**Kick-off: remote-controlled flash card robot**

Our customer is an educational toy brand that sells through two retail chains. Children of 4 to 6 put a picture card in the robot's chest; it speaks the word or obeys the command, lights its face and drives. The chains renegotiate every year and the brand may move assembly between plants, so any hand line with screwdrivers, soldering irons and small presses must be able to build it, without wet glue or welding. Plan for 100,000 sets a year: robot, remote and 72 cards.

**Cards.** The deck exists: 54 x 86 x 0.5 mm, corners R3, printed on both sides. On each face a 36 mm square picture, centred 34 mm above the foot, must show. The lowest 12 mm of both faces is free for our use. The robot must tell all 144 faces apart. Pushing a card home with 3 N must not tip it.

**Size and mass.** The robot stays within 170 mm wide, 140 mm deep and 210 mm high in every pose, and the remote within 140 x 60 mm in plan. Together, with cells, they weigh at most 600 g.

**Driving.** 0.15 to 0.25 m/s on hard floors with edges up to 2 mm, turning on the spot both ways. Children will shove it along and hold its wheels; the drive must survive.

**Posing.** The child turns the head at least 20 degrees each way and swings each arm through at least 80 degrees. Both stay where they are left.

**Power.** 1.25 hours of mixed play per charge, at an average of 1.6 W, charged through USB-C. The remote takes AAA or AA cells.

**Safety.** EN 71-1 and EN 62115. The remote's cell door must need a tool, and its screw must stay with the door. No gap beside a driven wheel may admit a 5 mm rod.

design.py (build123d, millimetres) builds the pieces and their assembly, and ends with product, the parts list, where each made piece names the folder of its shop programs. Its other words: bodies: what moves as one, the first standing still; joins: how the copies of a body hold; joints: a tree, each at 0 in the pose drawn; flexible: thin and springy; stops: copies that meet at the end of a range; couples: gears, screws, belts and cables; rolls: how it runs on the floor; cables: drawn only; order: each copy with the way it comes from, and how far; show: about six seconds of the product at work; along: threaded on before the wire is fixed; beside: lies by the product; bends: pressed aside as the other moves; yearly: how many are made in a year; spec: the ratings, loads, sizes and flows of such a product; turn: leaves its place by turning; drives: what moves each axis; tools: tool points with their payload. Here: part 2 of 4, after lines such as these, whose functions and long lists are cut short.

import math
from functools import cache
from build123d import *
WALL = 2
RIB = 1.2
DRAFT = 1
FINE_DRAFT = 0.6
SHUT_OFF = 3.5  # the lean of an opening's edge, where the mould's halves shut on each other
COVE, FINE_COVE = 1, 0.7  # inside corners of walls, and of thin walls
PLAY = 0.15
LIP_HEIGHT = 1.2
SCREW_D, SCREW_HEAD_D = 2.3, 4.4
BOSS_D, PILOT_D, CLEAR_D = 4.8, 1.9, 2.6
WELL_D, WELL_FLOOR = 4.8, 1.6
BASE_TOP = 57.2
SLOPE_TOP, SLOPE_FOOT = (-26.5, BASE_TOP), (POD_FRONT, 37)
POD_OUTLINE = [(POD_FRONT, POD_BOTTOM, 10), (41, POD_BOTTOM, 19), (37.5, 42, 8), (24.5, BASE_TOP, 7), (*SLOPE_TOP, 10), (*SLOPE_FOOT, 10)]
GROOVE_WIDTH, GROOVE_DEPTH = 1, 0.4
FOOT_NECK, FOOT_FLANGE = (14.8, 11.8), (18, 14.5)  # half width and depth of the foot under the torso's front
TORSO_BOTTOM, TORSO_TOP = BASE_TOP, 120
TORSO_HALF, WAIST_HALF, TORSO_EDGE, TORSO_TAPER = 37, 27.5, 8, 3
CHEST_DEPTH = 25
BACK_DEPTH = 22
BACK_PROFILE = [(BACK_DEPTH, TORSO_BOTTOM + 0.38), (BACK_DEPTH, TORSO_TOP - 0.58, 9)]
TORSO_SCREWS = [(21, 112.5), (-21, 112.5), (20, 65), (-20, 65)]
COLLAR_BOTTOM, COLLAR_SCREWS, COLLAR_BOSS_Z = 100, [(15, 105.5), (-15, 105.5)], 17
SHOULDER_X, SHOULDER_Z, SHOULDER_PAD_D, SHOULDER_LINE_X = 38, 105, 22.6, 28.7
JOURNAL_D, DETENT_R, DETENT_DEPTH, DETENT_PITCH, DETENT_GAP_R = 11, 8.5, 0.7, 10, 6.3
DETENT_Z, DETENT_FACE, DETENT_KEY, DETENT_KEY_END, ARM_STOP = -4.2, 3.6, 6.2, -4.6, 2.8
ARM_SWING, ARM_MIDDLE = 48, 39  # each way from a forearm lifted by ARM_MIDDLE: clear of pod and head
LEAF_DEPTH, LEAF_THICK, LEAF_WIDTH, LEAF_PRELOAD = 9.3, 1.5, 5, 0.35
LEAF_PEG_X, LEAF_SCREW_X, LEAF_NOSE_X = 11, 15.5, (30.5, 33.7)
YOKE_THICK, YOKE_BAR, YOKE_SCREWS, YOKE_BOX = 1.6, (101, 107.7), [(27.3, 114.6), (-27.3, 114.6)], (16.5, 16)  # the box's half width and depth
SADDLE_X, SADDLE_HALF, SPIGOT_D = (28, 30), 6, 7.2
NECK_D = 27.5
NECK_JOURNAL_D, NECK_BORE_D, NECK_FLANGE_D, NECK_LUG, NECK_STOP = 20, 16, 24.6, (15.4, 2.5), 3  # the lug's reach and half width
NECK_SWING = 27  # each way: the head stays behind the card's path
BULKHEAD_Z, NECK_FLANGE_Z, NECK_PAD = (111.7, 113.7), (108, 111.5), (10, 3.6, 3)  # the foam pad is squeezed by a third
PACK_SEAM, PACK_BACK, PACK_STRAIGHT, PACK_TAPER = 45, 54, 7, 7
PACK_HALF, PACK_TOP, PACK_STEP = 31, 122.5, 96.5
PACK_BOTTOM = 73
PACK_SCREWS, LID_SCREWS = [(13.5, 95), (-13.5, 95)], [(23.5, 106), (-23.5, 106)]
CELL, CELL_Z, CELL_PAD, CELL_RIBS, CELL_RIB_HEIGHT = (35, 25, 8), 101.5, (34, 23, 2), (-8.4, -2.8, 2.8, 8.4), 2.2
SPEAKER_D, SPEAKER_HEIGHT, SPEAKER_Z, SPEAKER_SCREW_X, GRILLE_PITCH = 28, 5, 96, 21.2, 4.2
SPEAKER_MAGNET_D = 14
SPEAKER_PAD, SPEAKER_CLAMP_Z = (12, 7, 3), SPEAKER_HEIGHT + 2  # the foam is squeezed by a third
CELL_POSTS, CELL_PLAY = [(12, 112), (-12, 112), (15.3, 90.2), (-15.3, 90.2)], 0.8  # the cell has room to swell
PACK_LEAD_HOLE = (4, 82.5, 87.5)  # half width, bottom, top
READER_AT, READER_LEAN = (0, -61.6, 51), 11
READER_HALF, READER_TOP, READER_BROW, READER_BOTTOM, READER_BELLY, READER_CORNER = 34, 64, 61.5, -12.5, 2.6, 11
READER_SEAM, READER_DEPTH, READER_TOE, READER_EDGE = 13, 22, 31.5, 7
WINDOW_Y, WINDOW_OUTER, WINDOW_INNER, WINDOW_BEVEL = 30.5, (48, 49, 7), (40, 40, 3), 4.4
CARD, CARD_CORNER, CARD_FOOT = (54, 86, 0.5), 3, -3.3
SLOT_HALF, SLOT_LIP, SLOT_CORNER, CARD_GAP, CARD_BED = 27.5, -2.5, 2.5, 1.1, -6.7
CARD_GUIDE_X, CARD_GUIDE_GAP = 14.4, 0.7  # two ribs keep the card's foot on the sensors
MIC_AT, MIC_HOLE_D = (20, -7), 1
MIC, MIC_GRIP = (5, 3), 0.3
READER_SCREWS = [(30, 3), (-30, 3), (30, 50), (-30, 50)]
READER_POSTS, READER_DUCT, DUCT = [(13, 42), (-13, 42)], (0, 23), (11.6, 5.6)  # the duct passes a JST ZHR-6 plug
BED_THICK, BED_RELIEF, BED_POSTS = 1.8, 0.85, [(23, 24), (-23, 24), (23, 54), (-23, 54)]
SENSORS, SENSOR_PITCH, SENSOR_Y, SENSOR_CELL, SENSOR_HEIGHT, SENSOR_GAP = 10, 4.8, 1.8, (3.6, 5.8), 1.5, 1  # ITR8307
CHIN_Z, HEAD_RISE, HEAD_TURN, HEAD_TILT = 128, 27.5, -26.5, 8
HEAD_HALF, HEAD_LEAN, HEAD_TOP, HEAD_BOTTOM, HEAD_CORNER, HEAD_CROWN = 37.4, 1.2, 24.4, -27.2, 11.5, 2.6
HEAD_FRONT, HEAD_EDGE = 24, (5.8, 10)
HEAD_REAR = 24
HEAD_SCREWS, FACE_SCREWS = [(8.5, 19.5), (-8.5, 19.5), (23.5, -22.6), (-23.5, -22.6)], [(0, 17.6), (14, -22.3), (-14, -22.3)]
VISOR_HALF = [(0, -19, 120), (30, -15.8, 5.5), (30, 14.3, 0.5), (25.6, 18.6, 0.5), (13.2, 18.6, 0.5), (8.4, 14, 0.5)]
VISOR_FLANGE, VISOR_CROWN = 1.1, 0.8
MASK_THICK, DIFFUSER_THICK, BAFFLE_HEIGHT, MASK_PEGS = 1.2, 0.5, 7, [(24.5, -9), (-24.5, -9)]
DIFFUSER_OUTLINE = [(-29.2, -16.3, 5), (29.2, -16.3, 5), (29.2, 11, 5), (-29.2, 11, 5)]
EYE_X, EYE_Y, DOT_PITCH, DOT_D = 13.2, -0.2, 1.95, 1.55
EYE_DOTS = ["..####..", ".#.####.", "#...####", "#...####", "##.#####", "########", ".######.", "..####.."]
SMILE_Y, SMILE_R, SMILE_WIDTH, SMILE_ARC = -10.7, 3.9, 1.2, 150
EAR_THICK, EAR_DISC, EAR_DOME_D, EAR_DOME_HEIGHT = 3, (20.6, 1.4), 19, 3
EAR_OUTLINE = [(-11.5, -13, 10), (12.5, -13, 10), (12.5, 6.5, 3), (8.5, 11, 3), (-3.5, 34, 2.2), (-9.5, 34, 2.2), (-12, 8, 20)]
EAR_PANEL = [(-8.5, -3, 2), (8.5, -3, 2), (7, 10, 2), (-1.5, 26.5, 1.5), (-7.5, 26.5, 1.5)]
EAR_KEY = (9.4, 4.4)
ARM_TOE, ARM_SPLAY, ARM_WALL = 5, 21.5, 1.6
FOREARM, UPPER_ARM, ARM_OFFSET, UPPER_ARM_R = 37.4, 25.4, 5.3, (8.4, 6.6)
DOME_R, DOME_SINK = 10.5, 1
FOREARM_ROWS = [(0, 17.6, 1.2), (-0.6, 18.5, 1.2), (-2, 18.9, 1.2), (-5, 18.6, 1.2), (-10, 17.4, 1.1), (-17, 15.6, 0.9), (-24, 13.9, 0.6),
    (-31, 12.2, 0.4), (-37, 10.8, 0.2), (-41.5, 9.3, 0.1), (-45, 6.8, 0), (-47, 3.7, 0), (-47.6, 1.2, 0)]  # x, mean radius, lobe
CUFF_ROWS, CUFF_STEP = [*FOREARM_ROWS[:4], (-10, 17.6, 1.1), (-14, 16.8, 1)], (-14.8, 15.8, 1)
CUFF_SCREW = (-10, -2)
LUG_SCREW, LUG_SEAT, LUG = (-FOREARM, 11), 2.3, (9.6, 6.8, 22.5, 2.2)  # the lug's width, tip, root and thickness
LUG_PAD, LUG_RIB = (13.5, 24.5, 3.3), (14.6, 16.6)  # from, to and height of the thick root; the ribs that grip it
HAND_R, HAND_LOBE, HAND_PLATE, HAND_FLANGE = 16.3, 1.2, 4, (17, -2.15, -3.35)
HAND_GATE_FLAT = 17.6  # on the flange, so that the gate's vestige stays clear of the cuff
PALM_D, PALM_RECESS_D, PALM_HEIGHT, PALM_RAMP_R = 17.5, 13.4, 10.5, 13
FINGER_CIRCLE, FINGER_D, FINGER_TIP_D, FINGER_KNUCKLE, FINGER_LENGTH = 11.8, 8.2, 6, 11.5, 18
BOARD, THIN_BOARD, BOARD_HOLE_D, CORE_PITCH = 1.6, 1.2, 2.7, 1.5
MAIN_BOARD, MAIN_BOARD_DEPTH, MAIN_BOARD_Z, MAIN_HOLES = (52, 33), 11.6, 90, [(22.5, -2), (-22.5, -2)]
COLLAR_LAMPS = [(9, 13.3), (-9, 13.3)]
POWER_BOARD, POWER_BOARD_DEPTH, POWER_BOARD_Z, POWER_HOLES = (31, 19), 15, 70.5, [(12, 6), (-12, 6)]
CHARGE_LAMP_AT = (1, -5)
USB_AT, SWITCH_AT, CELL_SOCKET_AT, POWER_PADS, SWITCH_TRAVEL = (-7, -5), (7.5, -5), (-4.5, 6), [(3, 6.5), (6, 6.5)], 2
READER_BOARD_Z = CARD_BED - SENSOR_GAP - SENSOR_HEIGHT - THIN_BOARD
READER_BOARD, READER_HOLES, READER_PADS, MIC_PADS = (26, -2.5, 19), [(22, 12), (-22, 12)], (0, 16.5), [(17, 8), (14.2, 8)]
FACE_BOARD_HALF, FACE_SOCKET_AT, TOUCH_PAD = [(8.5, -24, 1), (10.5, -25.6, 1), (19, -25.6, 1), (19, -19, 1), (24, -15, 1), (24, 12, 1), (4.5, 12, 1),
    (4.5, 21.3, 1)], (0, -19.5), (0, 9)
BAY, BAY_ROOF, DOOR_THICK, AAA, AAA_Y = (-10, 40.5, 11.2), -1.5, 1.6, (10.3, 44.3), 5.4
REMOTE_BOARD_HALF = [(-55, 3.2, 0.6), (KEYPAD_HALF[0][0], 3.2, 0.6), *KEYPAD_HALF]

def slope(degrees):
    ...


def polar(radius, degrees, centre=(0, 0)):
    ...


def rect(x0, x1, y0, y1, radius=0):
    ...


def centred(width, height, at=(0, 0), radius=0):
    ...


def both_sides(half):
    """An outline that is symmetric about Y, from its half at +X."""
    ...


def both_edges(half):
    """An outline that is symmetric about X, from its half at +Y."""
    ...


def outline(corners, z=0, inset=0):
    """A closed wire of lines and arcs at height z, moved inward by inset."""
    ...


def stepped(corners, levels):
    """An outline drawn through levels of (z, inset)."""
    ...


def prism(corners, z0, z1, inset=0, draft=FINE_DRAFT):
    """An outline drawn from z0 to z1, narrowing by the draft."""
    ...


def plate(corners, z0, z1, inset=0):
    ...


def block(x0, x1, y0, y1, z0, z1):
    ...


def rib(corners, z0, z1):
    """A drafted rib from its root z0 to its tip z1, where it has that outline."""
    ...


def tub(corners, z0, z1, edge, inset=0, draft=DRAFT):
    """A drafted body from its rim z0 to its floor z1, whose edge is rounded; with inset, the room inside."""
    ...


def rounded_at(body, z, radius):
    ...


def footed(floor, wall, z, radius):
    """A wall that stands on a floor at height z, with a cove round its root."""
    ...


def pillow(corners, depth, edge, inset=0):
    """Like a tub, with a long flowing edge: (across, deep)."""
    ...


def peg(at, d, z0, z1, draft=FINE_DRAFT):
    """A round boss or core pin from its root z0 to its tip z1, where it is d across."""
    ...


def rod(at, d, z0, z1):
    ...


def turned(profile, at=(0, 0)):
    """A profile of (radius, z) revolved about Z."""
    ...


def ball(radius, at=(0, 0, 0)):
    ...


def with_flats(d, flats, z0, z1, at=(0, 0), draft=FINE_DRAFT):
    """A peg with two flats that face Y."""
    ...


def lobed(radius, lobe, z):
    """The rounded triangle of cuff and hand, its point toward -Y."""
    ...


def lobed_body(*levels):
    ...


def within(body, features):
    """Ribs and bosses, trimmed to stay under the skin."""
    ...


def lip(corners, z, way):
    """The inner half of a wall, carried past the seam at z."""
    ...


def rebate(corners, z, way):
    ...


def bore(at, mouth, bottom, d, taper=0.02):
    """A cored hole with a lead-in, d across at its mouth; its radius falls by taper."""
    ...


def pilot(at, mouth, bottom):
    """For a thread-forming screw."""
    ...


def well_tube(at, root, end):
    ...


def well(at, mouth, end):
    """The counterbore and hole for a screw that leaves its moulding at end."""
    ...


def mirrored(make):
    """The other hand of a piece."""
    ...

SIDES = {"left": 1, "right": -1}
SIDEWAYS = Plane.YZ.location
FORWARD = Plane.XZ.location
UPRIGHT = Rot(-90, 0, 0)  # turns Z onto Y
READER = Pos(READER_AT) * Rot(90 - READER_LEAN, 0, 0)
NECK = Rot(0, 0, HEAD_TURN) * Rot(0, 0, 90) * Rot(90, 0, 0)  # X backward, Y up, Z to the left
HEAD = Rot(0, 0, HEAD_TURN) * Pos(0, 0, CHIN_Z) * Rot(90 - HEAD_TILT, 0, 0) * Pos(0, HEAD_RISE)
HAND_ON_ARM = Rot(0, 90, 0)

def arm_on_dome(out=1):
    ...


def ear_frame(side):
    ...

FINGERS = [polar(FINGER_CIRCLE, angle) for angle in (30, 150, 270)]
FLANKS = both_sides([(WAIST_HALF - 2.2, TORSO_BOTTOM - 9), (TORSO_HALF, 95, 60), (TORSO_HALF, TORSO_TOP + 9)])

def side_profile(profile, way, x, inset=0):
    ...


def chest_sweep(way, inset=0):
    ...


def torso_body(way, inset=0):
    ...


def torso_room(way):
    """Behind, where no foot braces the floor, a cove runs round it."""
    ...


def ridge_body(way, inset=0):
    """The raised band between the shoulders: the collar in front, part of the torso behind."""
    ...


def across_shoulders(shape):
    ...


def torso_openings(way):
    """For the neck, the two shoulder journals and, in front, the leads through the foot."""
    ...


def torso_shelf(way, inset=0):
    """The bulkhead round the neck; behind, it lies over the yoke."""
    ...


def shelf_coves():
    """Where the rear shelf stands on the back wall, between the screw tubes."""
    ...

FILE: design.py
def torso_shell(way):
    """Only the front has a foot in the base, so that the back comes off by itself."""
    ridge = lambda inset: [ridge_body(way, inset)] if way < 0 else []
    pad = turned([(0, TORSO_HALF - 5), (SHOULDER_PAD_D / 2, TORSO_HALF - 5), (SHOULDER_PAD_D / 2, SHOULDER_X - 0.25, 0.6), (0, SHOULDER_X + 0.3)])
    flange_top = BASE_TOP - WALL - 0.3
    with BuildPart() as part:
        add([torso_body(way), *ridge(0), *within(block(-50, 50, 50, 130, 0, way * 20), across_shoulders(pad))])
        if way > 0:
            add(prism(rect(-FOOT_NECK[0], FOOT_NECK[0], flange_top - 1, TORSO_BOTTOM + 1), 0, FOOT_NECK[1]))
            add(prism(rect(-FOOT_FLANGE[0], FOOT_FLANGE[0], flange_top - 1.8, flange_top), 0, FOOT_FLANGE[1]))
        add([torso_room(way), *ridge(WALL)], mode=Mode.SUBTRACT)
        for body in (torso_body(way, WALL / 2), *ridge(WALL / 2)):
            add(within(body, [torso_shelf(way)]))
        add([*torso_openings(way), UPRIGHT * rod((0, 0), NECK_JOURNAL_D + 0.3, BULKHEAD_Z[0] - 1, BULKHEAD_Z[1] + 1)], mode=Mode.SUBTRACT)
    return part.part


def flank_zone():
    return block(-50, 50, TORSO_BOTTOM + 4, SHOULDER_Z - 14, -5, 5)


def post_end(at):
    """How far behind the reader's face a post meets the outside of the chest."""
    return (-CHEST_DEPTH - 0.4 - (READER * Pos(*at)).position.Y) / math.cos(math.radians(READER_LEAN))


def reader_seats(inset=0):
    """Pads in the chest wall, square to the reader's screws."""
    frame, seats = FORWARD.inverse() * READER, []
    for at in READER_POSTS:
        middle = frame * Pos(*at, -post_end(at) - 1.4)
        seats.append(rod(tuple(middle.position)[:2], 7, CHEST_DEPTH - 6, CHEST_DEPTH + 4) & (middle * block(-9, 9, -9, 9, -1.4, 1.4)))
    return seats


def chest_point(at):
    return tuple((FORWARD.inverse() * READER * Pos(*at, -post_end(at) - 1.4)).position)[:2]


def on_chest(at):
    """A point of the main board, seen from the front."""
    return -at[0], MAIN_BOARD_Z + at[1]


YOKE_SEAT = YOKE_THICK - LEAF_DEPTH


def saddles(root, top):
    """Half bearings for the spigots of the detent wheels."""
    ribs = [rib(rect(side * SADDLE_X[0], side * SADDLE_X[1], SHOULDER_Z - SADDLE_HALF, top), root, 0) for side in (1, -1)]
    return [shape - across_shoulders(rod((0, 0), SPIGOT_D + 0.25, SADDLE_X[0] - 1, SADDLE_X[1] + 1)) for shape in ribs]


def neck_stops():
    """The flanks of the neck's lug land flat on them."""
    x = polar(NECK_LUG[1], NECK_SWING, polar(NECK_LUG[0], 90 - NECK_SWING))[0] + 0.05
    tip = math.sqrt((NECK_FLANGE_D / 2 + 0.25) ** 2 - x**2)
    return [rib(rect(side * x, side * (x + NECK_STOP), NECK_FLANGE_Z[0] + 0.2, BULKHEAD_Z[0] + 1), CHEST_DEPTH, tip) for side in (1, -1)]


def make_torso_front():
    frame = FORWARD.inverse() * READER
    with BuildPart() as part:
        add(torso_shell(1))
        bosses = [peg(at, BOSS_D, CHEST_DEPTH, 0) for at in TORSO_SCREWS] + [peg(on_chest(at), BOSS_D, CHEST_DEPTH, MAIN_BOARD_DEPTH) for at in MAIN_HOLES]
        sockets = [peg(at, BOSS_D + 0.3 + 2 * RIB, CHEST_DEPTH, COLLAR_BOSS_Z - WELL_FLOOR) for at in COLLAR_SCREWS]
        arm_stops = [rib(rect(side * (SADDLE_X[1] - 0.5), side * TORSO_HALF, SHOULDER_Z - ARM_STOP / 2, SHOULDER_Z + ARM_STOP / 2), CHEST_DEPTH,
            DETENT_GAP_R + 1) for side in (1, -1)]
        yoke_posts = [shape for x, y in YOKE_SCREWS for shape in (peg((x, y), BOSS_D, CHEST_DEPTH, YOKE_SEAT),
            rib(rect(x - 1.5, x + 1.5, y, TORSO_TOP), CHEST_DEPTH, 0))]
        room = torso_body(1, WALL / 2) + block(-TORSO_HALF, TORSO_HALF, SHOULDER_Z, TORSO_TOP, -LEAF_DEPTH, 0)
        add(within(torso_body(1, WALL / 2), bosses + sockets + arm_stops + neck_stops() + saddles(CHEST_DEPTH, YOKE_SCREWS[0][1])) + within(room, yoke_posts))
        add([frame * rod(at, 6.9, -post_end(at) + 2, -post_end(at)) for at in READER_POSTS], mode=Mode.SUBTRACT)
        add(reader_seats())
        add([pilot(at, 0, 16) for at in TORSO_SCREWS] + [pilot(on_chest(at), MAIN_BOARD_DEPTH, CHEST_DEPTH - 3) for at in MAIN_HOLES]
            + [pilot(at, YOKE_SEAT, 10) for at in YOKE_SCREWS], mode=Mode.SUBTRACT)
        add([shape for at in COLLAR_SCREWS for shape in (peg(at, BOSS_D + 0.3, CHEST_DEPTH + 1, COLLAR_BOSS_Z),
             rod(at, CLEAR_D, COLLAR_BOSS_Z + 1, 12))], mode=Mode.SUBTRACT)
        holes = [*((chest_point(at), 3.2) for at in READER_POSTS), *((on_chest(at), 3.6) for at in COLLAR_LAMPS)]
        add(plate(centred(DUCT[0] + 0.4, DUCT[1] + 1, chest_point(READER_DUCT), 1), CHEST_DEPTH - 5, CHEST_DEPTH + 3), mode=Mode.SUBTRACT)
        add([rod(at, d, CHEST_DEPTH - 5, CHEST_DEPTH + 3) for at, d in holes] + within(flank_zone(), [rebate(FLANKS, 0, 1)]), mode=Mode.SUBTRACT)
    return part.part


def on_back(at):
    return at[0], POWER_BOARD_Z + at[1]


def pack_lead_hole(z0, z1):
    return plate(rect(-PACK_LEAD_HOLE[0], PACK_LEAD_HOLE[0], *PACK_LEAD_HOLE[1:], 1.5), z0, z1)


def shoulder_lines():
    """A panel line over each shoulder, from the seam to the back."""
    rows = ((-0.5, -0.1), (0, GROOVE_DEPTH), (0.5, -0.1))
    return [block(x - 0.45, x + 0.45, SHOULDER_Z, TORSO_TOP + 1, -BACK_DEPTH - 1, 0)
        - Solid.make_loft([side_profile(BACK_PROFILE, -1, x + dx, inset) for dx, inset in rows], ruled=True) for x in (SHOULDER_LINE_X, -SHOULDER_LINE_X)]


def make_torso_rear():
    with BuildPart() as part:
        add([torso_shell(-1), shelf_coves()])
        tubes = [well_tube(at, -BACK_DEPTH, 0) for at in TORSO_SCREWS]
        bosses = [peg(on_back(at), BOSS_D, -BACK_DEPTH, -POWER_BOARD_DEPTH) for at in POWER_HOLES] + [peg(at, BOSS_D, -BACK_DEPTH, 8.5 - BACK_DEPTH)
            for at in PACK_SCREWS]
        backing = [rib(rect(x - 0.8, x + 0.8, NECK_FLANGE_Z[0], BULKHEAD_Z[1] + 1), -BACK_DEPTH, -YOKE_BOX[1] - 0.05) for x in (-8, 8)]
        add(within(torso_body(-1, WALL / 2) + ridge_body(-1, WALL / 2), tubes + bosses + backing) + within(flank_zone(), [lip(FLANKS, 0, 1)]))
        add([well(at, -BACK_DEPTH - 1, 0) for at in TORSO_SCREWS] + shoulder_lines(), mode=Mode.SUBTRACT)
        add([pilot(on_back(at), -POWER_BOARD_DEPTH, 1.4 - BACK_DEPTH) for at in POWER_HOLES] + [pilot(at, -BACK_DEPTH, 7 - BACK_DEPTH)
             for at in PACK_SCREWS], mode=Mode.SUBTRACT)
        windows = [centred(9.6, 3.9, on_back(USB_AT), 1.8), centred(2.5 + SWITCH_TRAVEL, 2.5, on_back(SWITCH_AT), 0.5)]
        through = (-BACK_DEPTH - 1, WALL + 0.5 - BACK_DEPTH)
        add([*(plate(w, *through) for w in windows), pack_lead_hole(*through), rod(on_back(CHARGE_LAMP_AT), 3.3, *through)], mode=Mode.SUBTRACT)
    return part.part


def yoke_box(inset=0):
    """Round the back of the neck's flange: its roof is the rear half of the bulkhead."""
    half, depth = YOKE_BOX
    if inset:
        return rib(rect(inset - half, half - inset, YOKE_BAR[1] - 0.1, BULKHEAD_Z[0]), 0.5, inset - depth) & block(-half, half, YOKE_BAR[1], 120, -depth, 1)
    corners = rect(-half, half, YOKE_BAR[1], BULKHEAD_Z[1])
    return stepped(corners, [(0, 0.1), (YOKE_SEAT, 0), (-NECK_JOURNAL_D / 2 - 0.4, 0), (-depth, 0.1)])


def behind_yoke_bar():
    """The open side of the box leans away from the bar."""
    return prism(rect(-SADDLE_X[0], SADDLE_X[0], *YOKE_BAR), -LEAF_DEPTH, -YOKE_BOX[1] - 1, 0, -SHUT_OFF)


def make_yoke():
    (x, y), ear, outer = YOKE_SCREWS[0], 2.5, SADDLE_X[1] + 0.15
    low, high, foot = *YOKE_BAR, SHOULDER_Z - SADDLE_HALF - 0.2
    half = [(x - ear, low), (x - ear, foot), (outer, foot, 0.5), (outer, y + ear, ear), (x - ear, y + ear, ear), (x - ear + 0.5, high + 0.5, 2),
        (YOKE_BOX[0] - 1, high + 0.5)]
    with BuildPart() as part:
        add([plate(both_sides(half), -LEAF_DEPTH, YOKE_SEAT), yoke_box(), *saddles(YOKE_SEAT - 0.5, SHOULDER_Z + SADDLE_HALF)])
        add([yoke_box(1.7), behind_yoke_bar(), UPRIGHT * rod((0, 0), NECK_JOURNAL_D + 0.3, BULKHEAD_Z[0] - 1, BULKHEAD_Z[1] + 1)], mode=Mode.SUBTRACT)
        add([shape for side in (1, -1) for shape in (peg((side * LEAF_SCREW_X, SHOULDER_Z), BOSS_D, YOKE_SEAT - 0.5, -2),
             rib(rect(side * (YOKE_BOX[0] - 1.6), side * (YOKE_BOX[0] - 0.15), SHOULDER_Z, high + 0.4), YOKE_SEAT - 0.5, -2))])
        add([rod((side * LEAF_PEG_X, SHOULDER_Z), 1.8, YOKE_SEAT - 0.5, -LEAF_DEPTH - LEAF_THICK) for side in (1, -1)])
        add([*(pilot((side * LEAF_SCREW_X, SHOULDER_Z), -LEAF_DEPTH, -1.5) for side in (1, -1)), *(rod(at, CLEAR_D, -LEAF_DEPTH - 1, 0) for at in YOKE_SCREWS)],
             mode=Mode.SUBTRACT)
    return part.part


def under_collar():
    """The chest; toward the seam the collar's underside leans a little more than the torso's top."""
    return [chest_sweep(1, -0.05), prism(rect(-50, 50, SHOULDER_Z, TORSO_TOP + 0.3), 0, 8, 0, SHUT_OFF)]


def make_collar():
    with BuildPart() as part:
        add(ridge_body(1))
        add([*under_collar(), UPRIGHT * rod((0, 0), NECK_D + 0.6, TORSO_TOP - 9, TORSO_TOP + 9)], mode=Mode.SUBTRACT)
        add([peg(at, BOSS_D, CHEST_DEPTH + 1, COLLAR_BOSS_Z) for at in COLLAR_SCREWS])
        add([pilot(at, COLLAR_BOSS_Z, CHEST_DEPTH + 1) for at in COLLAR_SCREWS], mode=Mode.SUBTRACT)
    return part.part


def detent_key(root, play=0):
    """The square of the shoulder dome; two rounder corners let it into the wheel one way only."""
    half = DETENT_KEY / 2 + play
    return rib(both_edges([(half, half, 1 + play), (-half, half, 2.6 + play)]), root, DETENT_KEY_END)


def make_detent_wheel():
    """Teeth for the leaf behind; in front, a gap whose sides land flat on the torso's stop rib."""
    beside = ARM_STOP / 2 + 0.02
    gap = ARM_SWING + math.degrees(math.asin(beside / DETENT_R))
    steps = int((180 - gap) / (DETENT_PITCH / 2)) - 1
    rim = [polar(DETENT_R - DETENT_DEPTH * (k % 2 == 0), 180 + k * DETENT_PITCH / 2) for k in range(-steps, steps + 1)]
    back, end = DETENT_Z - DETENT_FACE, SADDLE_X[0] - 0.4 - SHOULDER_X
    with BuildPart() as part:
        add(plate([polar(beside, ARM_SWING + 90), polar(DETENT_R, gap), *rim, polar(DETENT_R, -gap), polar(beside, -ARM_SWING - 90)], DETENT_Z, back))
        add(turned([(0, back), (DETENT_GAP_R, back), (DETENT_GAP_R + 0.45, back + 0.5), (DETENT_GAP_R + 0.45, DETENT_Z + 0.55),
             (JOURNAL_D / 2, DETENT_Z + 0.55), (JOURNAL_D / 2 - 0.04, 0), (JOURNAL_D / 2 - 0.34, 0.3), (0, 0.3)]))
        add(rod((0, 0), SPIGOT_D, back, end))
        add([detent_key(1, PLAY / 2), rod((0, 0), CLEAR_D, 0, back - 1), peg((0, 0), WELL_D, end - 1, DETENT_KEY_END - WELL_FLOOR)], mode=Mode.SUBTRACT)
    return part.part


def make_detent_leaf():
    """Its nose is drawn LEAF_PRELOAD into the wheel's teeth."""
    nose = LEAF_DEPTH - DETENT_R + DETENT_DEPTH + LEAF_PRELOAD
    with BuildPart() as part:
        add(plate(rect(LEAF_PEG_X - 2.2, LEAF_NOSE_X[1], -LEAF_WIDTH / 2, LEAF_WIDTH / 2, 0.5), -LEAF_THICK, 0))
        add(Plane.YZ * plate([(-nose, 0), (nose, 0), (0, nose, 0.3)], LEAF_NOSE_X[0], LEAF_NOSE_X[1] - 0.5))
        add([rod((LEAF_SCREW_X, 0), CLEAR_D - 0.1, -2, 1), rod((LEAF_PEG_X, 0), 1.95, -2, 1)], mode=Mode.SUBTRACT)
    return part.part


# ---------------------------------------------------------------- neck
CHIN_Y = HEAD_BOTTOM - HEAD_CROWN + 0.4  # the lowest line of the head


@cache
def make_neck_left():
    """The flanges are shallow cones, for draft; the lower one has half of the stop lug in front. The top leans back with the head."""
    on_head = NECK.inverse() * HEAD * UPRIGHT
    outer, journal, bore, flange = NECK_D / 2, NECK_JOURNAL_D / 2, NECK_BORE_D / 2, NECK_FLANGE_D / 2
    low, high, seat = *NECK_FLANGE_Z, BULKHEAD_Z[1] + 0.05
    under_chin = lambda drop: on_head * turned([(0, CHIN_Y - 30), (30, CHIN_Y - 30), (30, CHIN_Y - drop - 0.75), (0, CHIN_Y - drop + 0.3)])
    under_roof = on_head * turned([(0, CHIN_Y - 30), (30, CHIN_Y - 30), (30, CHIN_Y - 3), (0, CHIN_Y - 1.95)])
    top = CHIN_Y + WALL + 0.75
    with BuildPart() as part:
        add(within(under_chin(0.05), [UPRIGHT * turned([(0, low - 0.1), (bore, low - 0.1), (flange, low + 0.05), (flange, high - 0.05),
             (journal, high + 0.03), (journal, seat), (outer, seat + 0.13), (outer, CHIN_Z + 6), (0, CHIN_Z + 6)])]))
        add(on_head * turned([(0, CHIN_Y - 1), (journal, CHIN_Y - 1), (journal, top - 0.04), (flange, top + 0.04), (flange, top + 1.6), (0, top + 2)]))
        reach, half = NECK_LUG
        wedge = [(-reach - 1, 0), (-reach - 1, half - slope(NECK_SWING)), (-bore - 1, half + (reach - bore - 1) * slope(NECK_SWING)), (-bore - 1, 0)]
        add(prism(rect(-reach, 0, low + 0.1, high - 0.1), 0, 7) & Plane.XZ * plate(wedge, -high - 1, 1 - low))
        add(NECK.inverse() * HEAD * Rot(0, 90, 0) * rib(rect(-2, 2, CHIN_Y - 1, top + 1), bore, flange - 0.6))
        chamber = UPRIGHT * turned([(0, seat + WALL - 0.3), (outer - WALL, seat + WALL + 0.1), (outer - WALL, CHIN_Z + 6), (0, CHIN_Z + 6)])
        add([*within(under_roof, [chamber]), UPRIGHT * rod((0, 0), NECK_BORE_D, low - 1, seat + 5),
             on_head * rod((0, 0), NECK_BORE_D, CHIN_Y - 6, top + 3)], mode=Mode.SUBTRACT)
        split(bisect_by=Plane.XY)
    return part.part


def make_neck_right():
    return mirrored(make_neck_left)


def make_neck_pad():
    return foam_pad(NECK_PAD)


# ---------------------------------------------------------------- backpack
PACK_OUTLINE = both_sides([(PACK_HALF - 7, PACK_BOTTOM, 10), (PACK_HALF, PACK_STEP), (PACK_HALF, PACK_TOP, 17)])
PACK_FLOOR, LID_FLOOR = -BACK_DEPTH - WALL, WALL - PACK_BACK
CELL_SEAT = PACK_FLOOR - CELL_RIB_HEIGHT  # clear of the screw heads
SPEAKER_SCREWS = [(side * SPEAKER_SCREW_X, SPEAKER_Z) for side in (1, -1)]
CLAMP_SEAT = LID_FLOOR + SPEAKER_CLAMP_Z + WALL


@cache
def pack_body(inset=0):
    return stepped(PACK_OUTLINE, [(-PACK_SEAM, inset), (PACK_STRAIGHT - PACK_SEAM - inset / 5, inset + 0.15), (-BACK_DEPTH - inset, PACK_TAPER + inset * 0.65)])


@cache
def pack_lid_body(inset=0):
    return stepped(PACK_OUTLINE, [(-PACK_SEAM, inset), (3 - PACK_BACK + inset * 0.4, inset + 0.15), (inset - PACK_BACK, 3 + inset * 0.4)])


def pack_steps(z0, z1):
    """The line across each flank, where the taper begins."""
    return [prism([(side * (PACK_HALF - 0.55), PACK_STEP), (side * (PACK_HALF + 1), PACK_STEP + 1.4), (side * (PACK_HALF + 1), PACK_STEP - 1.4)], z0,
        z1, -0.1, -FINE_DRAFT) for side in (1, -1)]


def driver_holes():
    """Through the backpack, to the torso's upper screws."""
    return [peg(at, WELL_D + 0.3, -PACK_SEAM + 1, -BACK_DEPTH + 1, SHUT_OFF) for at in TORSO_SCREWS[:2]]


def make_backpack():
    width, height, thick = CELL
    with BuildPart() as part:
        add(pack_body())
        add([pack_body(WALL), *pack_steps(-PACK_SEAM - 0.1, -PACK_SEAM + PACK_STRAIGHT + 3)], mode=Mode.SUBTRACT)
        tip = CELL_SEAT - CELL_PAD[2] - thick * 0.7
        fences = [centred(RIB, 12, (side * (width / 2 + 0.5 + RIB / 2), CELL_Z))
            for side in (1, -1)] + [centred(8, RIB, (side * 11, CELL_Z - height / 2 - 0.5 - RIB / 2)) for side in (1, -1)]
        bosses = [peg(at, BOSS_D, -BACK_DEPTH, -PACK_SEAM) for at in LID_SCREWS] + [peg(at, BOSS_D, -BACK_DEPTH, CLAMP_SEAT) for at in SPEAKER_SCREWS]
        add(within(pack_body(WALL / 2), bosses + [rib(fence, -BACK_DEPTH, tip) for fence in fences]))
        add([rib(centred(RIB, CELL_PAD[1] - 2, (x, CELL_Z)), PACK_FLOOR + 0.5, CELL_SEAT) for x in CELL_RIBS])
        add([*(pilot(at, -PACK_SEAM, -PACK_SEAM + 13) for at in LID_SCREWS), *(pilot(at, CLAMP_SEAT, PACK_FLOOR - 2) for at in SPEAKER_SCREWS),
             *(rod(at, CLEAR_D, -BACK_DEPTH + 1, PACK_FLOOR - 1) for at in PACK_SCREWS)], mode=Mode.SUBTRACT)
        add([*driver_holes(), pack_lead_hole(-BACK_DEPTH + 1, PACK_FLOOR - 0.5),
             rebate(PACK_OUTLINE, -PACK_SEAM, 1) - block(-40, 40, PACK_STEP - 2, PACK_STEP + 2, -60, 0)], mode=Mode.SUBTRACT)
    return part.part


def make_backpack_lid():
    centre = (0, SPEAKER_Z)
    with BuildPart() as part:
        add(pack_lid_body())
        add([pack_lid_body(WALL), *pack_steps(-PACK_SEAM + 0.1, -PACK_BACK)], mode=Mode.SUBTRACT)
        add(lip(PACK_OUTLINE, -PACK_SEAM, 1) - block(-40, 40, PACK_STEP - 2.2, PACK_STEP + 2.2, -60, 0))
        add(rod(centre, SPEAKER_D + 0.7 + 2 * RIB, LID_FLOOR - 1, LID_FLOOR + 2))
        add([well_tube(at, LID_FLOOR - 1, -PACK_SEAM) for at in LID_SCREWS])
        add([peg(at, 3, LID_FLOOR - 1, CELL_SEAT - CELL_PAD[2] - CELL[2] - CELL_PLAY) for at in CELL_POSTS])
        add([bore(centre, LID_FLOOR + 2, LID_FLOOR, SPEAKER_D + 0.5), *(well(at, -PACK_BACK - 1, -PACK_SEAM) for at in LID_SCREWS)], mode=Mode.SUBTRACT)
        grille = [centre] + [polar(ring * GRILLE_PITCH, 60 * k / ring, centre) for ring in (1, 2) for k in range(6 * ring)]
        add([rod(at, 2, -PACK_BACK - 1, LID_FLOOR + 1) for at in grille], mode=Mode.SUBTRACT)
    return part.part


def make_speaker_clamp():
    """A bridge over the cell, with a cup for the magnet; its pad presses the speaker on the lid."""
    with BuildPart() as part:
        with BuildSketch():
            SlotCenterToCenter(2 * SPEAKER_SCREW_X, 7)
            Circle(SPEAKER_MAGNET_D / 2 + 1.7)
            with GridLocations(2 * SPEAKER_SCREW_X, 0, 2, 1):
                Circle(CLEAR_D / 2, mode=Mode.SUBTRACT)
        extrude(amount=WALL)
        add(peg((0, 0), SPEAKER_MAGNET_D + 0.4 + 2 * RIB, 0, -3.6, DRAFT))
        add(bore((0, 0), -3.6, 0, SPEAKER_MAGNET_D + 0.4, 0.06), mode=Mode.SUBTRACT)
    return part.part


SPEAKER_TAGS = [(2.5, -10), (-2.5, -10)]

def make_speaker():
    radius, magnet = SPEAKER_D / 2, SPEAKER_MAGNET_D / 2
    with BuildPart() as part:
        add(turned([(0, 1), (radius - 1.5, 0.6), (radius - 1.5, 0), (radius, 0), (radius, 2), (radius - 2, 2.8), (magnet, 2.8), (magnet, SPEAKER_HEIGHT),
             (0, SPEAKER_HEIGHT)]))
        add([plate(centred(2, 2, at), 2, 3.4) for at in SPEAKER_TAGS])
    return part.part


def make_cell():
    with BuildPart() as part:
        Box(*CELL, align=(Align.CENTER, Align.CENTER, Align.MIN))
        fillet(part.edges().filter_by(Axis.Y), 1.5)
    return part.part


def pad_outline(size):
    return centred(*size[:2], radius=min(1.5, size[1] / 4))


def foam_pad(size):
    with BuildPart() as part:
        with BuildSketch():
            add(Face(outline(pad_outline(size))))
        extrude(amount=size[2])
    return part.part


def make_cell_pad():
    return foam_pad(CELL_PAD)


def make_speaker_pad():
    return foam_pad(SPEAKER_PAD)


# ---------------------------------------------------------------- card reader
def reader_outline(top):
    return both_sides([(0, READER_BOTTOM - READER_BELLY, 150), (READER_HALF, READER_BOTTOM, READER_CORNER), (READER_HALF, top, READER_CORNER)])


READER_OUTLINE = reader_outline(READER_TOP)


@cache
def reader_front_body(inset=0):
    brow = READER_BROW + (READER_TOP - READER_BROW) * inset / READER_SEAM
    body = Solid.make_loft([outline(READER_OUTLINE, -READER_SEAM, inset),
        outline(reader_outline(brow), -inset, inset + (READER_SEAM - inset) * slope(1.5 * DRAFT))], ruled=True)
    return rounded_at(body, -inset, READER_EDGE - inset)


def on_reader(y, z):
    """A point of the robot's side view as (depth behind the reader's face, height up that face)."""
    point = (READER.inverse() * Pos(0, y, z)).position
    return -point.Z, point.Y


@cache
def reader_back_body(inset=0):
    """The reader's back flares into a foot that lies on the base's front slope."""
    (d0, y0), (d1, y1) = (on_reader(y, z + 0.1) for y, z in (SLOPE_FOOT, SLOPE_TOP))
    on_slope = lambda depth: (depth, y0 + (depth - d0) * (y1 - y0) / (d1 - d0))
    toe = on_slope(READER_TOE)
    side = [on_slope(2), (*toe, WALL + COVE + 0.1 if inset == WALL else 0.8), (READER_DEPTH, toe[1] + 3, 4), (READER_DEPTH, READER_TOP + 9), (2, READER_TOP + 9)]
    across = Plane((-50, 0, 0), x_dir=(0, 0, -1), z_dir=(1, 0, 0)) * plate(side, 0, 100, inset)
    return (prism(READER_OUTLINE, -READER_SEAM, -35, inset, DRAFT) & across).solid()


def reader_back_room():
    room = reader_back_body(WALL)
    roots = [e for e in room.edges() if e.center().Z < -READER_SEAM - 0.1 and (abs(e.center().X) > 1 or e.center().Y > WINDOW_Y)]
    return room.fillet(COVE, [e for e in roots if abs(e.tangent_at().Z) < 0.99])


def window_funnel(grow=0):
    """The bevelled window, from the card to the face; grown, the wall round it."""
    inner, outer = (centred(w, h, (0, WINDOW_Y), r) for w, h, r in (WINDOW_INNER, WINDOW_OUTER))
    levels = [(inner, CARD_BED + CARD_GAP, grow), (inner, -WINDOW_BEVEL, grow + 0.05 + grow / 2), (outer, -1 if grow else 0.01, grow * 0.8)]
    return Solid.make_loft([outline(corners, z, -out) for corners, z, out in levels], ruled=True)


def across_mouth(low, z0, z1, play=0):
    """Between the ends of the card's mouth: as wide as the channel where their corners begin, they lean apart toward the seam."""
    flare = (SLOT_LIP - SLOT_CORNER - z0) * slope(SHUT_OFF)
    return prism(rect(-SLOT_HALF, SLOT_HALF, low, READER_TOP + 5), z0, z1, play - flare, SHUT_OFF)


def card_mouth():
    mouth = across_mouth(WINDOW_Y + WINDOW_OUTER[1] / 2 + 2, -READER_SEAM - 1, SLOT_LIP)
    return mouth.fillet(SLOT_CORNER, mouth.edges().filter_by_position(Axis.Z, SLOT_LIP - 0.01, SLOT_LIP + 0.01).sort_by(SortBy.LENGTH)[:2])


def reader_lip_zone():
    return [block(side * (SLOT_HALF + 1.1), side * 40, 10, 70, -20, 0) for side in (1, -1)]


def base_relief():
    return READER.inverse() * SIDEWAYS * plate(POD_OUTLINE, -40, 40, -PLAY)


def make_reader_front():
    mic_floor, guide = -WALL - 0.4, CARD_BED + CARD_GUIDE_GAP
    with BuildPart() as part:
        add(reader_front_body())
        add(reader_front_body(WALL), mode=Mode.SUBTRACT)
        rails = [rib(rect(side * SLOT_HALF, side * (SLOT_HALF + 1.3), CARD_FOOT - 1, 56), 0, CARD_BED) for side in (1, -1)]
        floor = rib(rect(-SLOT_HALF - 1.2, SLOT_HALF + 1.2, CARD_FOOT - RIB, CARD_FOOT), 0, CARD_BED)
        bosses = [peg(at, BOSS_D, 0, -READER_SEAM) for at in READER_SCREWS] + [peg(MIC_AT, MIC[0] + 2.1, 0, mic_floor - MIC[1])]
        ramp = Plane.YZ * plate([(-9, 1), (-9, guide), (SENSOR_Y + 4, guide), (SENSOR_Y + 8, guide + 0.7), (SENSOR_Y + 8, 1)], -30, 30)
        guides = [rib(centred(RIB, 14, (side * CARD_GUIDE_X, CARD_FOOT + 6.5)), 0, guide) & ramp for side in (1, -1)]
        add([window_funnel(1.3), *within(reader_front_body(WALL / 2), [*rails, floor, *guides, *bosses])])
        add([window_funnel(), card_mouth(), rod(MIC_AT, MIC[0] - MIC_GRIP, mic_floor, -9), rod(MIC_AT, MIC_HOLE_D, 1, -4),
             *(pilot(at, -READER_SEAM, -4) for at in READER_SCREWS)], mode=Mode.SUBTRACT)
        under_brow = plate(READER_OUTLINE, -READER_SEAM - 1, LIP_HEIGHT + 0.1 - READER_SEAM, WALL - 0.3) & block(-40, 40, 54, 70, -20, 0)
        add([solid for zone in reader_lip_zone() for solid in within(zone, [rebate(READER_OUTLINE, -READER_SEAM, 1), under_brow])], mode=Mode.SUBTRACT)
        add(base_relief(), mode=Mode.SUBTRACT)
    return part.part


SENSOR_XS = [(k - (SENSORS - 1) / 2) * SENSOR_PITCH for k in range(SENSORS)]
SHROUD_OUTLINE = centred(SENSORS * SENSOR_PITCH + RIB, SENSOR_CELL[1] + 2 * RIB, (0, SENSOR_Y), 0.5)


def make_sensor_shroud():
    """A black cell round each sensor, from the board up to the card; the bed holds it down by its two ears."""
    foot, top = READER_BOARD_Z + THIN_BOARD, CARD_BED - 0.1
    with BuildPart() as part:
        add([plate(SHROUD_OUTLINE, foot, top), plate(centred(2 * READER_BOARD[0], 5, (0, SENSOR_Y), 0.5), foot, CARD_BED - BED_THICK + BED_RELIEF)])
        add([plate(centred(*SENSOR_CELL, (x, SENSOR_Y), 0.3), foot - 1, top + 1) for x in SENSOR_XS], mode=Mode.SUBTRACT)
    return part.part


def bed_hollow():
    """Behind the bed, under the wall that closes the mouth."""
    return prism(rect(-50, 50, 40, READER_TOP - WALL), -READER_SEAM, CARD_BED - BED_THICK, 0, 11)


def make_card_bed():
    """The card lies on it, and it closes the mouth from behind. Its back is relieved over the reader board's parts."""
    back = CARD_BED - BED_THICK
    with BuildPart() as part:
        add(reader_front_body() & across_mouth(55, -READER_SEAM + 0.1, CARD_BED, 0.2))
        add(bed_hollow(), mode=Mode.SUBTRACT)
        add(plate(rect(-SLOT_HALF - 1.3, SLOT_HALF + 1.3, CARD_FOOT - RIB, 56.5, 1), back, CARD_BED))
        reliefs = [rect(-READER_HOLES[0][0], READER_HOLES[0][0], SENSOR_Y, READER_BOARD[2] - 0.5, 1), centred(2 * READER_BOARD[0] + 0.6, 5.6, (0, SENSOR_Y), 0.5)]
        add([plate(relief, back - 1, back + BED_RELIEF) for relief in reliefs], mode=Mode.SUBTRACT)
        add([*(rod(at, BOSS_D + 0.45, 0, -12) for at in READER_SCREWS), *(rod(at, SCREW_HEAD_D + 0.3, 0, -12) for at in READER_HOLES),
             plate(SHROUD_OUTLINE, 0, -12, -0.1)], mode=Mode.SUBTRACT)
    return part.part


def duct_outline(wall=0):
    return centred(DUCT[0] + 2 * wall, DUCT[1] + 2 * wall, READER_DUCT, 1 + wall)


def make_reader_back():
    inside = WALL - READER_DEPTH
    with BuildPart() as part:
        add(reader_back_body())
        add(reader_back_room(), mode=Mode.SUBTRACT)
        add([solid for zone in reader_lip_zone() for solid in within(zone & block(-40, 40, 10.2, 58, -20, 0), [lip(READER_OUTLINE, -READER_SEAM, 1)])])
        add(within(reader_back_body(WALL / 2), [well_tube(at, -35, -READER_SEAM) for at in READER_SCREWS] + [peg(at, BOSS_D, -35, -READER_SEAM)
             for at in READER_HOLES]))
        add([rod(at, BOSS_D, -READER_SEAM, READER_BOARD_Z) for at in READER_HOLES] + [peg(at, 3, inside - 1, CARD_BED - BED_THICK) for at in BED_POSTS])
        add([peg(at, 6, inside - 1, -post_end(at)) for at in READER_POSTS] + [peg(at, BOSS_D, inside - 1, inside + 3) for at in READER_POSTS])
        add(rib(duct_outline(1.4), inside - 1, -post_end(READER_DUCT) + 0.6))
        add([well(at, -35, -READER_SEAM) for at in READER_SCREWS] + [pilot(at, READER_BOARD_Z, READER_BOARD_Z - 9) for at in READER_HOLES], mode=Mode.SUBTRACT)
        add([pilot(at, -post_end(at), inside + 1.6) for at in READER_POSTS] + [rib(duct_outline(), inside + 1, -40)], mode=Mode.SUBTRACT)
    return part.part


def make_card():
    with BuildPart() as part:
        with BuildSketch():
            RectangleRounded(*CARD[:2], CARD_CORNER)
        extrude(amount=CARD[2])
    return part.part


def make_microphone():
    with BuildPart() as part:
        add([rod((0, 0), MIC[0], 0, -MIC[1]), *(rod((x, -1), 0.9, -MIC[1], -MIC[1] - 0.5) for x in (0.9, -0.9))])
    return part.part


# ---------------------------------------------------------------- head
HEAD_OUTLINE = both_sides([(0, HEAD_BOTTOM - HEAD_CROWN, 250), (HEAD_HALF - HEAD_BOTTOM * slope(HEAD_LEAN), HEAD_BOTTOM, HEAD_CORNER),
                           (HEAD_HALF - HEAD_TOP * slope(HEAD_LEAN), HEAD_TOP, HEAD_CORNER), (0, HEAD_TOP + HEAD_CROWN, 250)])
VISOR_OUTLINE = both_sides(VISOR_HALF)
VISOR_Z = HEAD_FRONT - WALL - VISOR_FLANGE
MASK_Z = VISOR_Z - MASK_THICK
DIFFUSER_Z = MASK_Z - DIFFUSER_THICK
BAFFLE_Z = DIFFUSER_Z - BAFFLE_HEIGHT


@cache
def head_body(way, inset=0):
    return pillow(HEAD_OUTLINE, HEAD_FRONT if way > 0 else -HEAD_REAR, HEAD_EDGE, inset)


def head_openings():
    """In the seam: the neck with its two keys, and the keyed stubs of the ears."""
    neck = [UPRIGHT * rod((0, 0), NECK_JOURNAL_D + 0.2, CHIN_Y - 2, CHIN_Y + 5),
        block(-NECK_FLANGE_D / 2 + 0.4, NECK_FLANGE_D / 2 - 0.4, CHIN_Y - 2, CHIN_Y + 5, -2.12, 2.12)]
    return neck + [ear_frame(side) * Rot(0, 0, 90) * with_flats(EAR_KEY[0] + 0.2, EAR_KEY[1] + 0.2, -4, 4, draft=0) for side in SIDES]


def make_head_front():
    with BuildPart() as part:
        add(head_body(1))
        add(head_body(1, WALL), mode=Mode.SUBTRACT)
        add(within(head_body(1, WALL / 2), [peg(at, BOSS_D, HEAD_FRONT, 0) for at in HEAD_SCREWS] + [peg(at, BOSS_D, HEAD_FRONT, BAFFLE_Z)
             for at in FACE_SCREWS]))
        add(plate(VISOR_OUTLINE, VISOR_Z - 1.5, HEAD_FRONT - WALL + 0.02, -0.95), mode=Mode.SUBTRACT)
        add(stepped(VISOR_OUTLINE, [(VISOR_Z, 0), (HEAD_FRONT - 0.5, -0.02), (HEAD_FRONT + 0.1, -0.6)]), mode=Mode.SUBTRACT)
        add([rebate(HEAD_OUTLINE, 0, 1), *head_openings()], mode=Mode.SUBTRACT)
        add([pilot(at, 0, 18) for at in HEAD_SCREWS] + [pilot(at, BAFFLE_Z, HEAD_FRONT - 3) for at in FACE_SCREWS], mode=Mode.SUBTRACT)
    return part.part


def make_head_rear():
    with BuildPart() as part:
        add(head_body(-1))
        add(head_body(-1, WALL), mode=Mode.SUBTRACT)
        add(within(head_body(-1, WALL / 2), [well_tube(at, -HEAD_REAR, 0) for at in HEAD_SCREWS]))
        add(lip(HEAD_OUTLINE, 0, 1))
        add([*head_openings(), *(well(at, -HEAD_REAR - 1, 0) for at in HEAD_SCREWS)], mode=Mode.SUBTRACT)
    return part.part


def make_visor():
    top, half = HEAD_FRONT + 0.2, VISOR_HALF[1][0]
    radius = half**2 / (2 * VISOR_CROWN)
    with BuildPart() as part:
        add(prism(VISOR_OUTLINE, VISOR_Z, top + 1, 0.12))
        add(UPRIGHT * Solid.make_cylinder(radius, 60, Plane((0, radius - top, -30), x_dir=(1, 0, 0))), mode=Mode.INTERSECT)
        add(plate(VISOR_OUTLINE, VISOR_Z, VISOR_Z + VISOR_FLANGE, -0.8))
    return part.part


def make_face_mask():
    dots = [(side * EYE_X + (column - 3.5) * DOT_PITCH, EYE_Y + (3.5 - row) * DOT_PITCH) for side in (1, -1) for row, line in enumerate(EYE_DOTS)
        for column, dot in enumerate(line) if dot == "#"]
    with BuildPart() as part:
        with BuildSketch():
            add(Face(outline(VISOR_OUTLINE, 0, -0.3)))
            with Locations(dots):
                Circle(DOT_D / 2, mode=Mode.SUBTRACT)
            SlotArc(Edge.make_circle(SMILE_R, Plane((0, SMILE_Y, 0)), 270 - SMILE_ARC / 2, 270 + SMILE_ARC / 2), SMILE_WIDTH, mode=Mode.SUBTRACT)
        extrude(amount=MASK_THICK)
        add([peg(at, 2.9, 0.5, -DIFFUSER_THICK - 1.4) for at in MASK_PEGS])
    return part.part


def make_diffuser():
    with BuildPart() as part:
        with BuildSketch():
            add(Face(outline(DIFFUSER_OUTLINE)))
            with Locations(MASK_PEGS):
                Circle(1.55, mode=Mode.SUBTRACT)
        extrude(amount=DIFFUSER_THICK)
    return part.part


EYE_CELLS = [(side * EYE_X, EYE_Y + half * 4.45) for side in (1, -1) for half in (1, -1)]
SMILE_CELL = (0, SMILE_Y - 2.9)


def make_light_baffle():
    """Each half of an eye, and the smile, has a cell of its own."""
    cells = [centred(16.4, 7.8, at, 1) for at in EYE_CELLS] + [centred(10.4, 4.8, SMILE_CELL, 1)]
    walls = [centred(18.8, 19.1, (side * EYE_X, EYE_Y), 2) for side in (1, -1)] + [rect(-6.4, 6.4, SMILE_CELL[1] - 3.6, SMILE_CELL[1] + 5.4, 1)]
    root = BAFFLE_HEIGHT - 1.4
    floor = plate(both_sides([(18.5, -21.6, 1), (19.5, -17.5, 1), (28.5, -14, 2), (28.5, 12, 2), (5, 12, 1), (4.5, 17, 0.5)]), root, BAFFLE_HEIGHT)
    with BuildPart() as part:
        for wall in walls:
            add(footed(floor, rib(wall, BAFFLE_HEIGHT - 0.5, 0), root, FINE_COVE))
        add([prism(cell, -0.1, BAFFLE_HEIGHT + 0.1) for cell in cells], mode=Mode.SUBTRACT)
        add([rod(at, BOSS_D + 0.35, 4, 8) for at in FACE_SCREWS] + [rod(at, 3.1, 4, 8) for at in MASK_PEGS], mode=Mode.SUBTRACT)
    return part.part


def make_touch_foil():
    with BuildPart() as part:
        add(prism(HEAD_OUTLINE, 0, -11, WALL + 0.02, 1.5 * DRAFT) & block(-12, 12, 15, 40, -10, -2))
        add(prism(HEAD_OUTLINE, 0, -11, WALL + 0.17, 1.5 * DRAFT), mode=Mode.SUBTRACT)
    return part.part


def ear_dome(inset=0):
    radius = (EAR_DOME_D**2 / 4 + EAR_DOME_HEIGHT**2) / (2 * EAR_DOME_HEIGHT)
    return ball(radius - inset, (0, 0, EAR_THICK + EAR_DISC[1] + EAR_DOME_HEIGHT - radius)) & peg((0, 0), EAR_DOME_D - 0.8 * inset, 1, 9, 2)


@cache
def make_ear_right():
    end = -WALL - 0.15
    with BuildPart() as part:
        add([tub(EAR_OUTLINE, 0, EAR_THICK, 0.6, draft=2), prism(EAR_PANEL, EAR_THICK - 0.5, EAR_THICK + 1, 0, 10),
             peg((0, 0), EAR_DISC[0], EAR_THICK - 0.5, EAR_THICK + EAR_DISC[1], 10), ear_dome()])
        add([plate(EAR_OUTLINE, -1, 1.3, 1.6), ear_dome(WALL)], mode=Mode.SUBTRACT)
        add(Rot(0, 0, 90) * with_flats(*EAR_KEY, EAR_THICK + EAR_DISC[1] + 1.6, end))
        add(pilot((0, 0), end, end + 6.7), mode=Mode.SUBTRACT)
    return part.part


def make_ear_left():
    return mirrored(make_ear_right)


# ---------------------------------------------------------------- arms; way is 1 for the outer half, -1 for the inner
def forearm_loft(rows, inset=0):
    return HAND_ON_ARM * Solid.make_loft([lobed(r - inset, lobe, x) for x, r, lobe in rows])


@cache
def forearm_body(inset=0):
    """Outside, the cuff ends in a low step."""
    rows = FOREARM_ROWS
    if inset:
        return forearm_loft([rows[2], (-3.5, 18.8, HAND_LOBE), *((x + inset * max(0, 1.2 - r / 9), r, lobe) for x, r, lobe in rows[3:-1])], inset)
    return forearm_loft(CUFF_ROWS) + forearm_loft([CUFF_ROWS[-1], CUFF_STEP]) + forearm_loft([(-13, 16.6, 1), *rows[5:]])


@cache
def upper_arm_body(inset=0):
    elbow, top = (r - inset for r in UPPER_ARM_R)
    bone = turned([(0, 0), (elbow, 0), (elbow, 9, 40), (top - 0.9, UPPER_ARM + top - 0.6, top - 1), (0, UPPER_ARM + top - 0.6)])
    return Pos(-FOREARM, 0, 0) * Rot(0, 90, 0) * UPRIGHT * bone


def half_of(body, way):
    return body & block(-60, 10, -30, 40, 0, way * 30)


@cache
def arm_body(way, inset=0):
    return half_of(forearm_body(inset), way) + half_of(upper_arm_body(inset), way)


def dome_clearance():
    """The dome, and the side of the torso, as the arm sees them."""
    return [arm_on_dome().inverse() * shape for shape in (ball(DOME_R + PLAY, (0, 0, -DOME_SINK)), block(-14, 14, -15, 14, -9, 0.3))]


def cuff_opening():
    return HAND_ON_ARM * lobed_body((HAND_R + PLAY, -2.6), (HAND_R + PLAY, 2))


LUG_OUTLINE, LUG_ROOT = (rect(-FOREARM - LUG[0] / 2, -FOREARM + LUG[0] / 2, *ends) for ends in (LUG[1:3], LUG_PAD[:2]))


def lug_root(play=0):
    return prism(LUG_ROOT, -LUG[3] / 2, LUG_PAD[2], -play, 7)


def arm_half(way):
    """A notched rib in each half grips the thick root of the dome's lug, so that the arm cannot twist on it."""
    seat = HAND_FLANGE[2] - PLAY
    ends = [(CUFF_SCREW, 0), (LUG_SCREW, way * LUG[3] / 2)]
    with BuildPart() as part:
        add(arm_body(way))
        add([forearm_body(ARM_WALL), upper_arm_body(ARM_WALL)], mode=Mode.SUBTRACT)
        bulkhead = prism(rect(seat - 1.4, seat, -25, 25), way * 20, 0, -0.1, 0.55) - HAND_ON_ARM * rod((0, 0), 27, -9, 0)
        posts = [peg(at, BOSS_D, 20, end) if way > 0 else well_tube(at, -20, end) for at, end in ends]
        grip = rib(rect(-FOREARM - 9, -FOREARM + 9, *(y + 0.2 * way for y in LUG_RIB)), way * 9, 0)
        add(within(forearm_body(ARM_WALL / 2), [bulkhead, posts[0]]) + within(upper_arm_body(ARM_WALL / 2), [posts[1], grip]))
        add([cuff_opening(), *dome_clearance(), lug_root(0.05) if way > 0 else plate(LUG_ROOT, -LUG[3] / 2, 1, -0.05)], mode=Mode.SUBTRACT)
        if way > 0:
            add([pilot(at, end, depth) for (at, end), depth in zip(ends, (11, 6.3))], mode=Mode.SUBTRACT)
        else:
            add([well(CUFF_SCREW, -20, 0), well(LUG_SCREW, -20, WELL_FLOOR - LUG_SEAT)], mode=Mode.SUBTRACT)
    return part.part


@cache
def make_arm_outer_right():
    return arm_half(1)


@cache
def make_arm_inner_right():
    return arm_half(-1)


def make_arm_outer_left():
    return mirrored(make_arm_outer_right)


def make_arm_inner_left():
    return mirrored(make_arm_inner_right)


def dome_body(inset=0):
    return ball(DOME_R - inset, (0, 0, -DOME_SINK)) & block(-20, 20, -20, 20, 0, 20)


def under_lug():
    """The core that forms the lug passes through the dome's skirt, in the armpit."""
    return Solid.make_loft([Pos(0, 0, -drop) * arm_on_dome() * outline(LUG_OUTLINE, -LUG[3] / 2, -drop * slope(SHUT_OFF)) for drop in (0, 14)], ruled=True)


@cache
def make_shoulder_dome_right():
    screw = (arm_on_dome() * Pos(*LUG_SCREW)).position
    with BuildPart() as part:
        add(dome_body())
        add([dome_body(WALL), under_lug()], mode=Mode.SUBTRACT)
        add(arm_on_dome() * prism(LUG_OUTLINE, -LUG[3] / 2, LUG[3] / 2, 0, 7))
        add(arm_on_dome() * lug_root())
        add(Rot(0, 0, -ARM_MIDDLE) * detent_key(DOME_R - DOME_SINK - 1.4))
        add([pilot((0, 0), DETENT_KEY_END, 6.5), rod((screw.X, screw.Y), 3.4, screw.Z - 4, screw.Z + 4)], mode=Mode.SUBTRACT)
    return part.part


def make_shoulder_dome_left():
    return mirrored(make_shoulder_dome_right)


def make_hand():
    flange, front, back = HAND_FLANGE
    root, tip, palm, recess = FINGER_D / 2, FINGER_TIP_D / 2, PALM_D / 2, PALM_RECESS_D / 2
    finger = [(0, 1), (root, 1), (root - 0.45, FINGER_KNUCKLE), (root - 0.7, FINGER_KNUCKLE + 0.2), (tip - 0.1, FINGER_LENGTH, tip - 0.3), (0, FINGER_LENGTH)]
    ramp = turned([(0, 1), (PALM_RAMP_R + 0.2, 1), (PALM_RAMP_R, HAND_PLATE + 1), (palm - 0.3, PALM_HEIGHT - 0.6), (0, PALM_HEIGHT - 0.6)])
    with BuildPart() as part:
        add(lobed_body((flange, back), (flange - 0.05, front)) & block(-20, 20, -HAND_GATE_FLAT, 20, back, front))
        add(lobed_body((HAND_R, front), (HAND_R - 0.2, HAND_PLATE - 0.7), (HAND_R - 0.9, HAND_PLATE)))
        add(turned([(0, 1), (palm + 0.6, 1), (palm, PALM_HEIGHT, 0.5), (recess, PALM_HEIGHT), (recess - 0.9, PALM_HEIGHT - 2.4), (0, PALM_HEIGHT - 2.4)]))
        add([(ramp - rod((0, 0), PALM_D - 2.4, 0, 20)) & prism([(0, 0), polar(20, angle - 30), polar(20, angle + 30)], 0, 12, 0, 2)
             for angle in (90, 210, 330)])
        add([turned(finger, at) for at in FINGERS])
        cores = [turned([(0, 0), (root - 1.8, 0), (tip - 1.7, FINGER_LENGTH - 2.2), (0, FINGER_LENGTH - 2.2)], at) for at in FINGERS]
        add([lobed_body((HAND_R - 1.7, back - 1), (HAND_R - 1.9, HAND_PLATE - 1.8)),
             turned([(0, 0), (palm - 0.6, 0), (palm - 1.4, PALM_HEIGHT - 4.2), (0, PALM_HEIGHT - 4.2)]), *cores], mode=Mode.SUBTRACT)
    return part.part


# ---------------------------------------------------------------- boards, and what is bought
def bare_board(corners, holes, thickness=BOARD, d=BOARD_HOLE_D, slots=()):
    with BuildPart() as part:
        with BuildSketch():
            add(Face(outline(corners)))
            with Locations(holes):
                Circle(d / 2, mode=Mode.SUBTRACT)
            for at in slots:
                with Locations(at):
                    SlotOverall(*TAIL_SLOT, rotation=90, mode=Mode.SUBTRACT)
        extrude(amount=thickness, dir=(0, 0, 1))
    return part.part


MAIN_OUTLINE, POWER_OUTLINE = centred(*MAIN_BOARD, radius=2), centred(*POWER_BOARD, radius=1.5)
READER_BOARD_OUTLINE, FACE_OUTLINE = rect(-READER_BOARD[0], *READER_BOARD, 1.5), both_sides(FACE_BOARD_HALF)
REMOTE_BOARD_OUTLINE = both_edges(REMOTE_BOARD_HALF)
CONTACT_TAILS, TAIL_SLOT = [(BAY[0] + 0.03, side * AAA_Y) for side in (1, -1)], (4, 1)


def make_main_board():
    return bare_board(MAIN_OUTLINE, MAIN_HOLES)


def make_power_board():
    return bare_board(POWER_OUTLINE, POWER_HOLES, THIN_BOARD)


def make_reader_board():
    return bare_board(READER_BOARD_OUTLINE, READER_HOLES, THIN_BOARD)
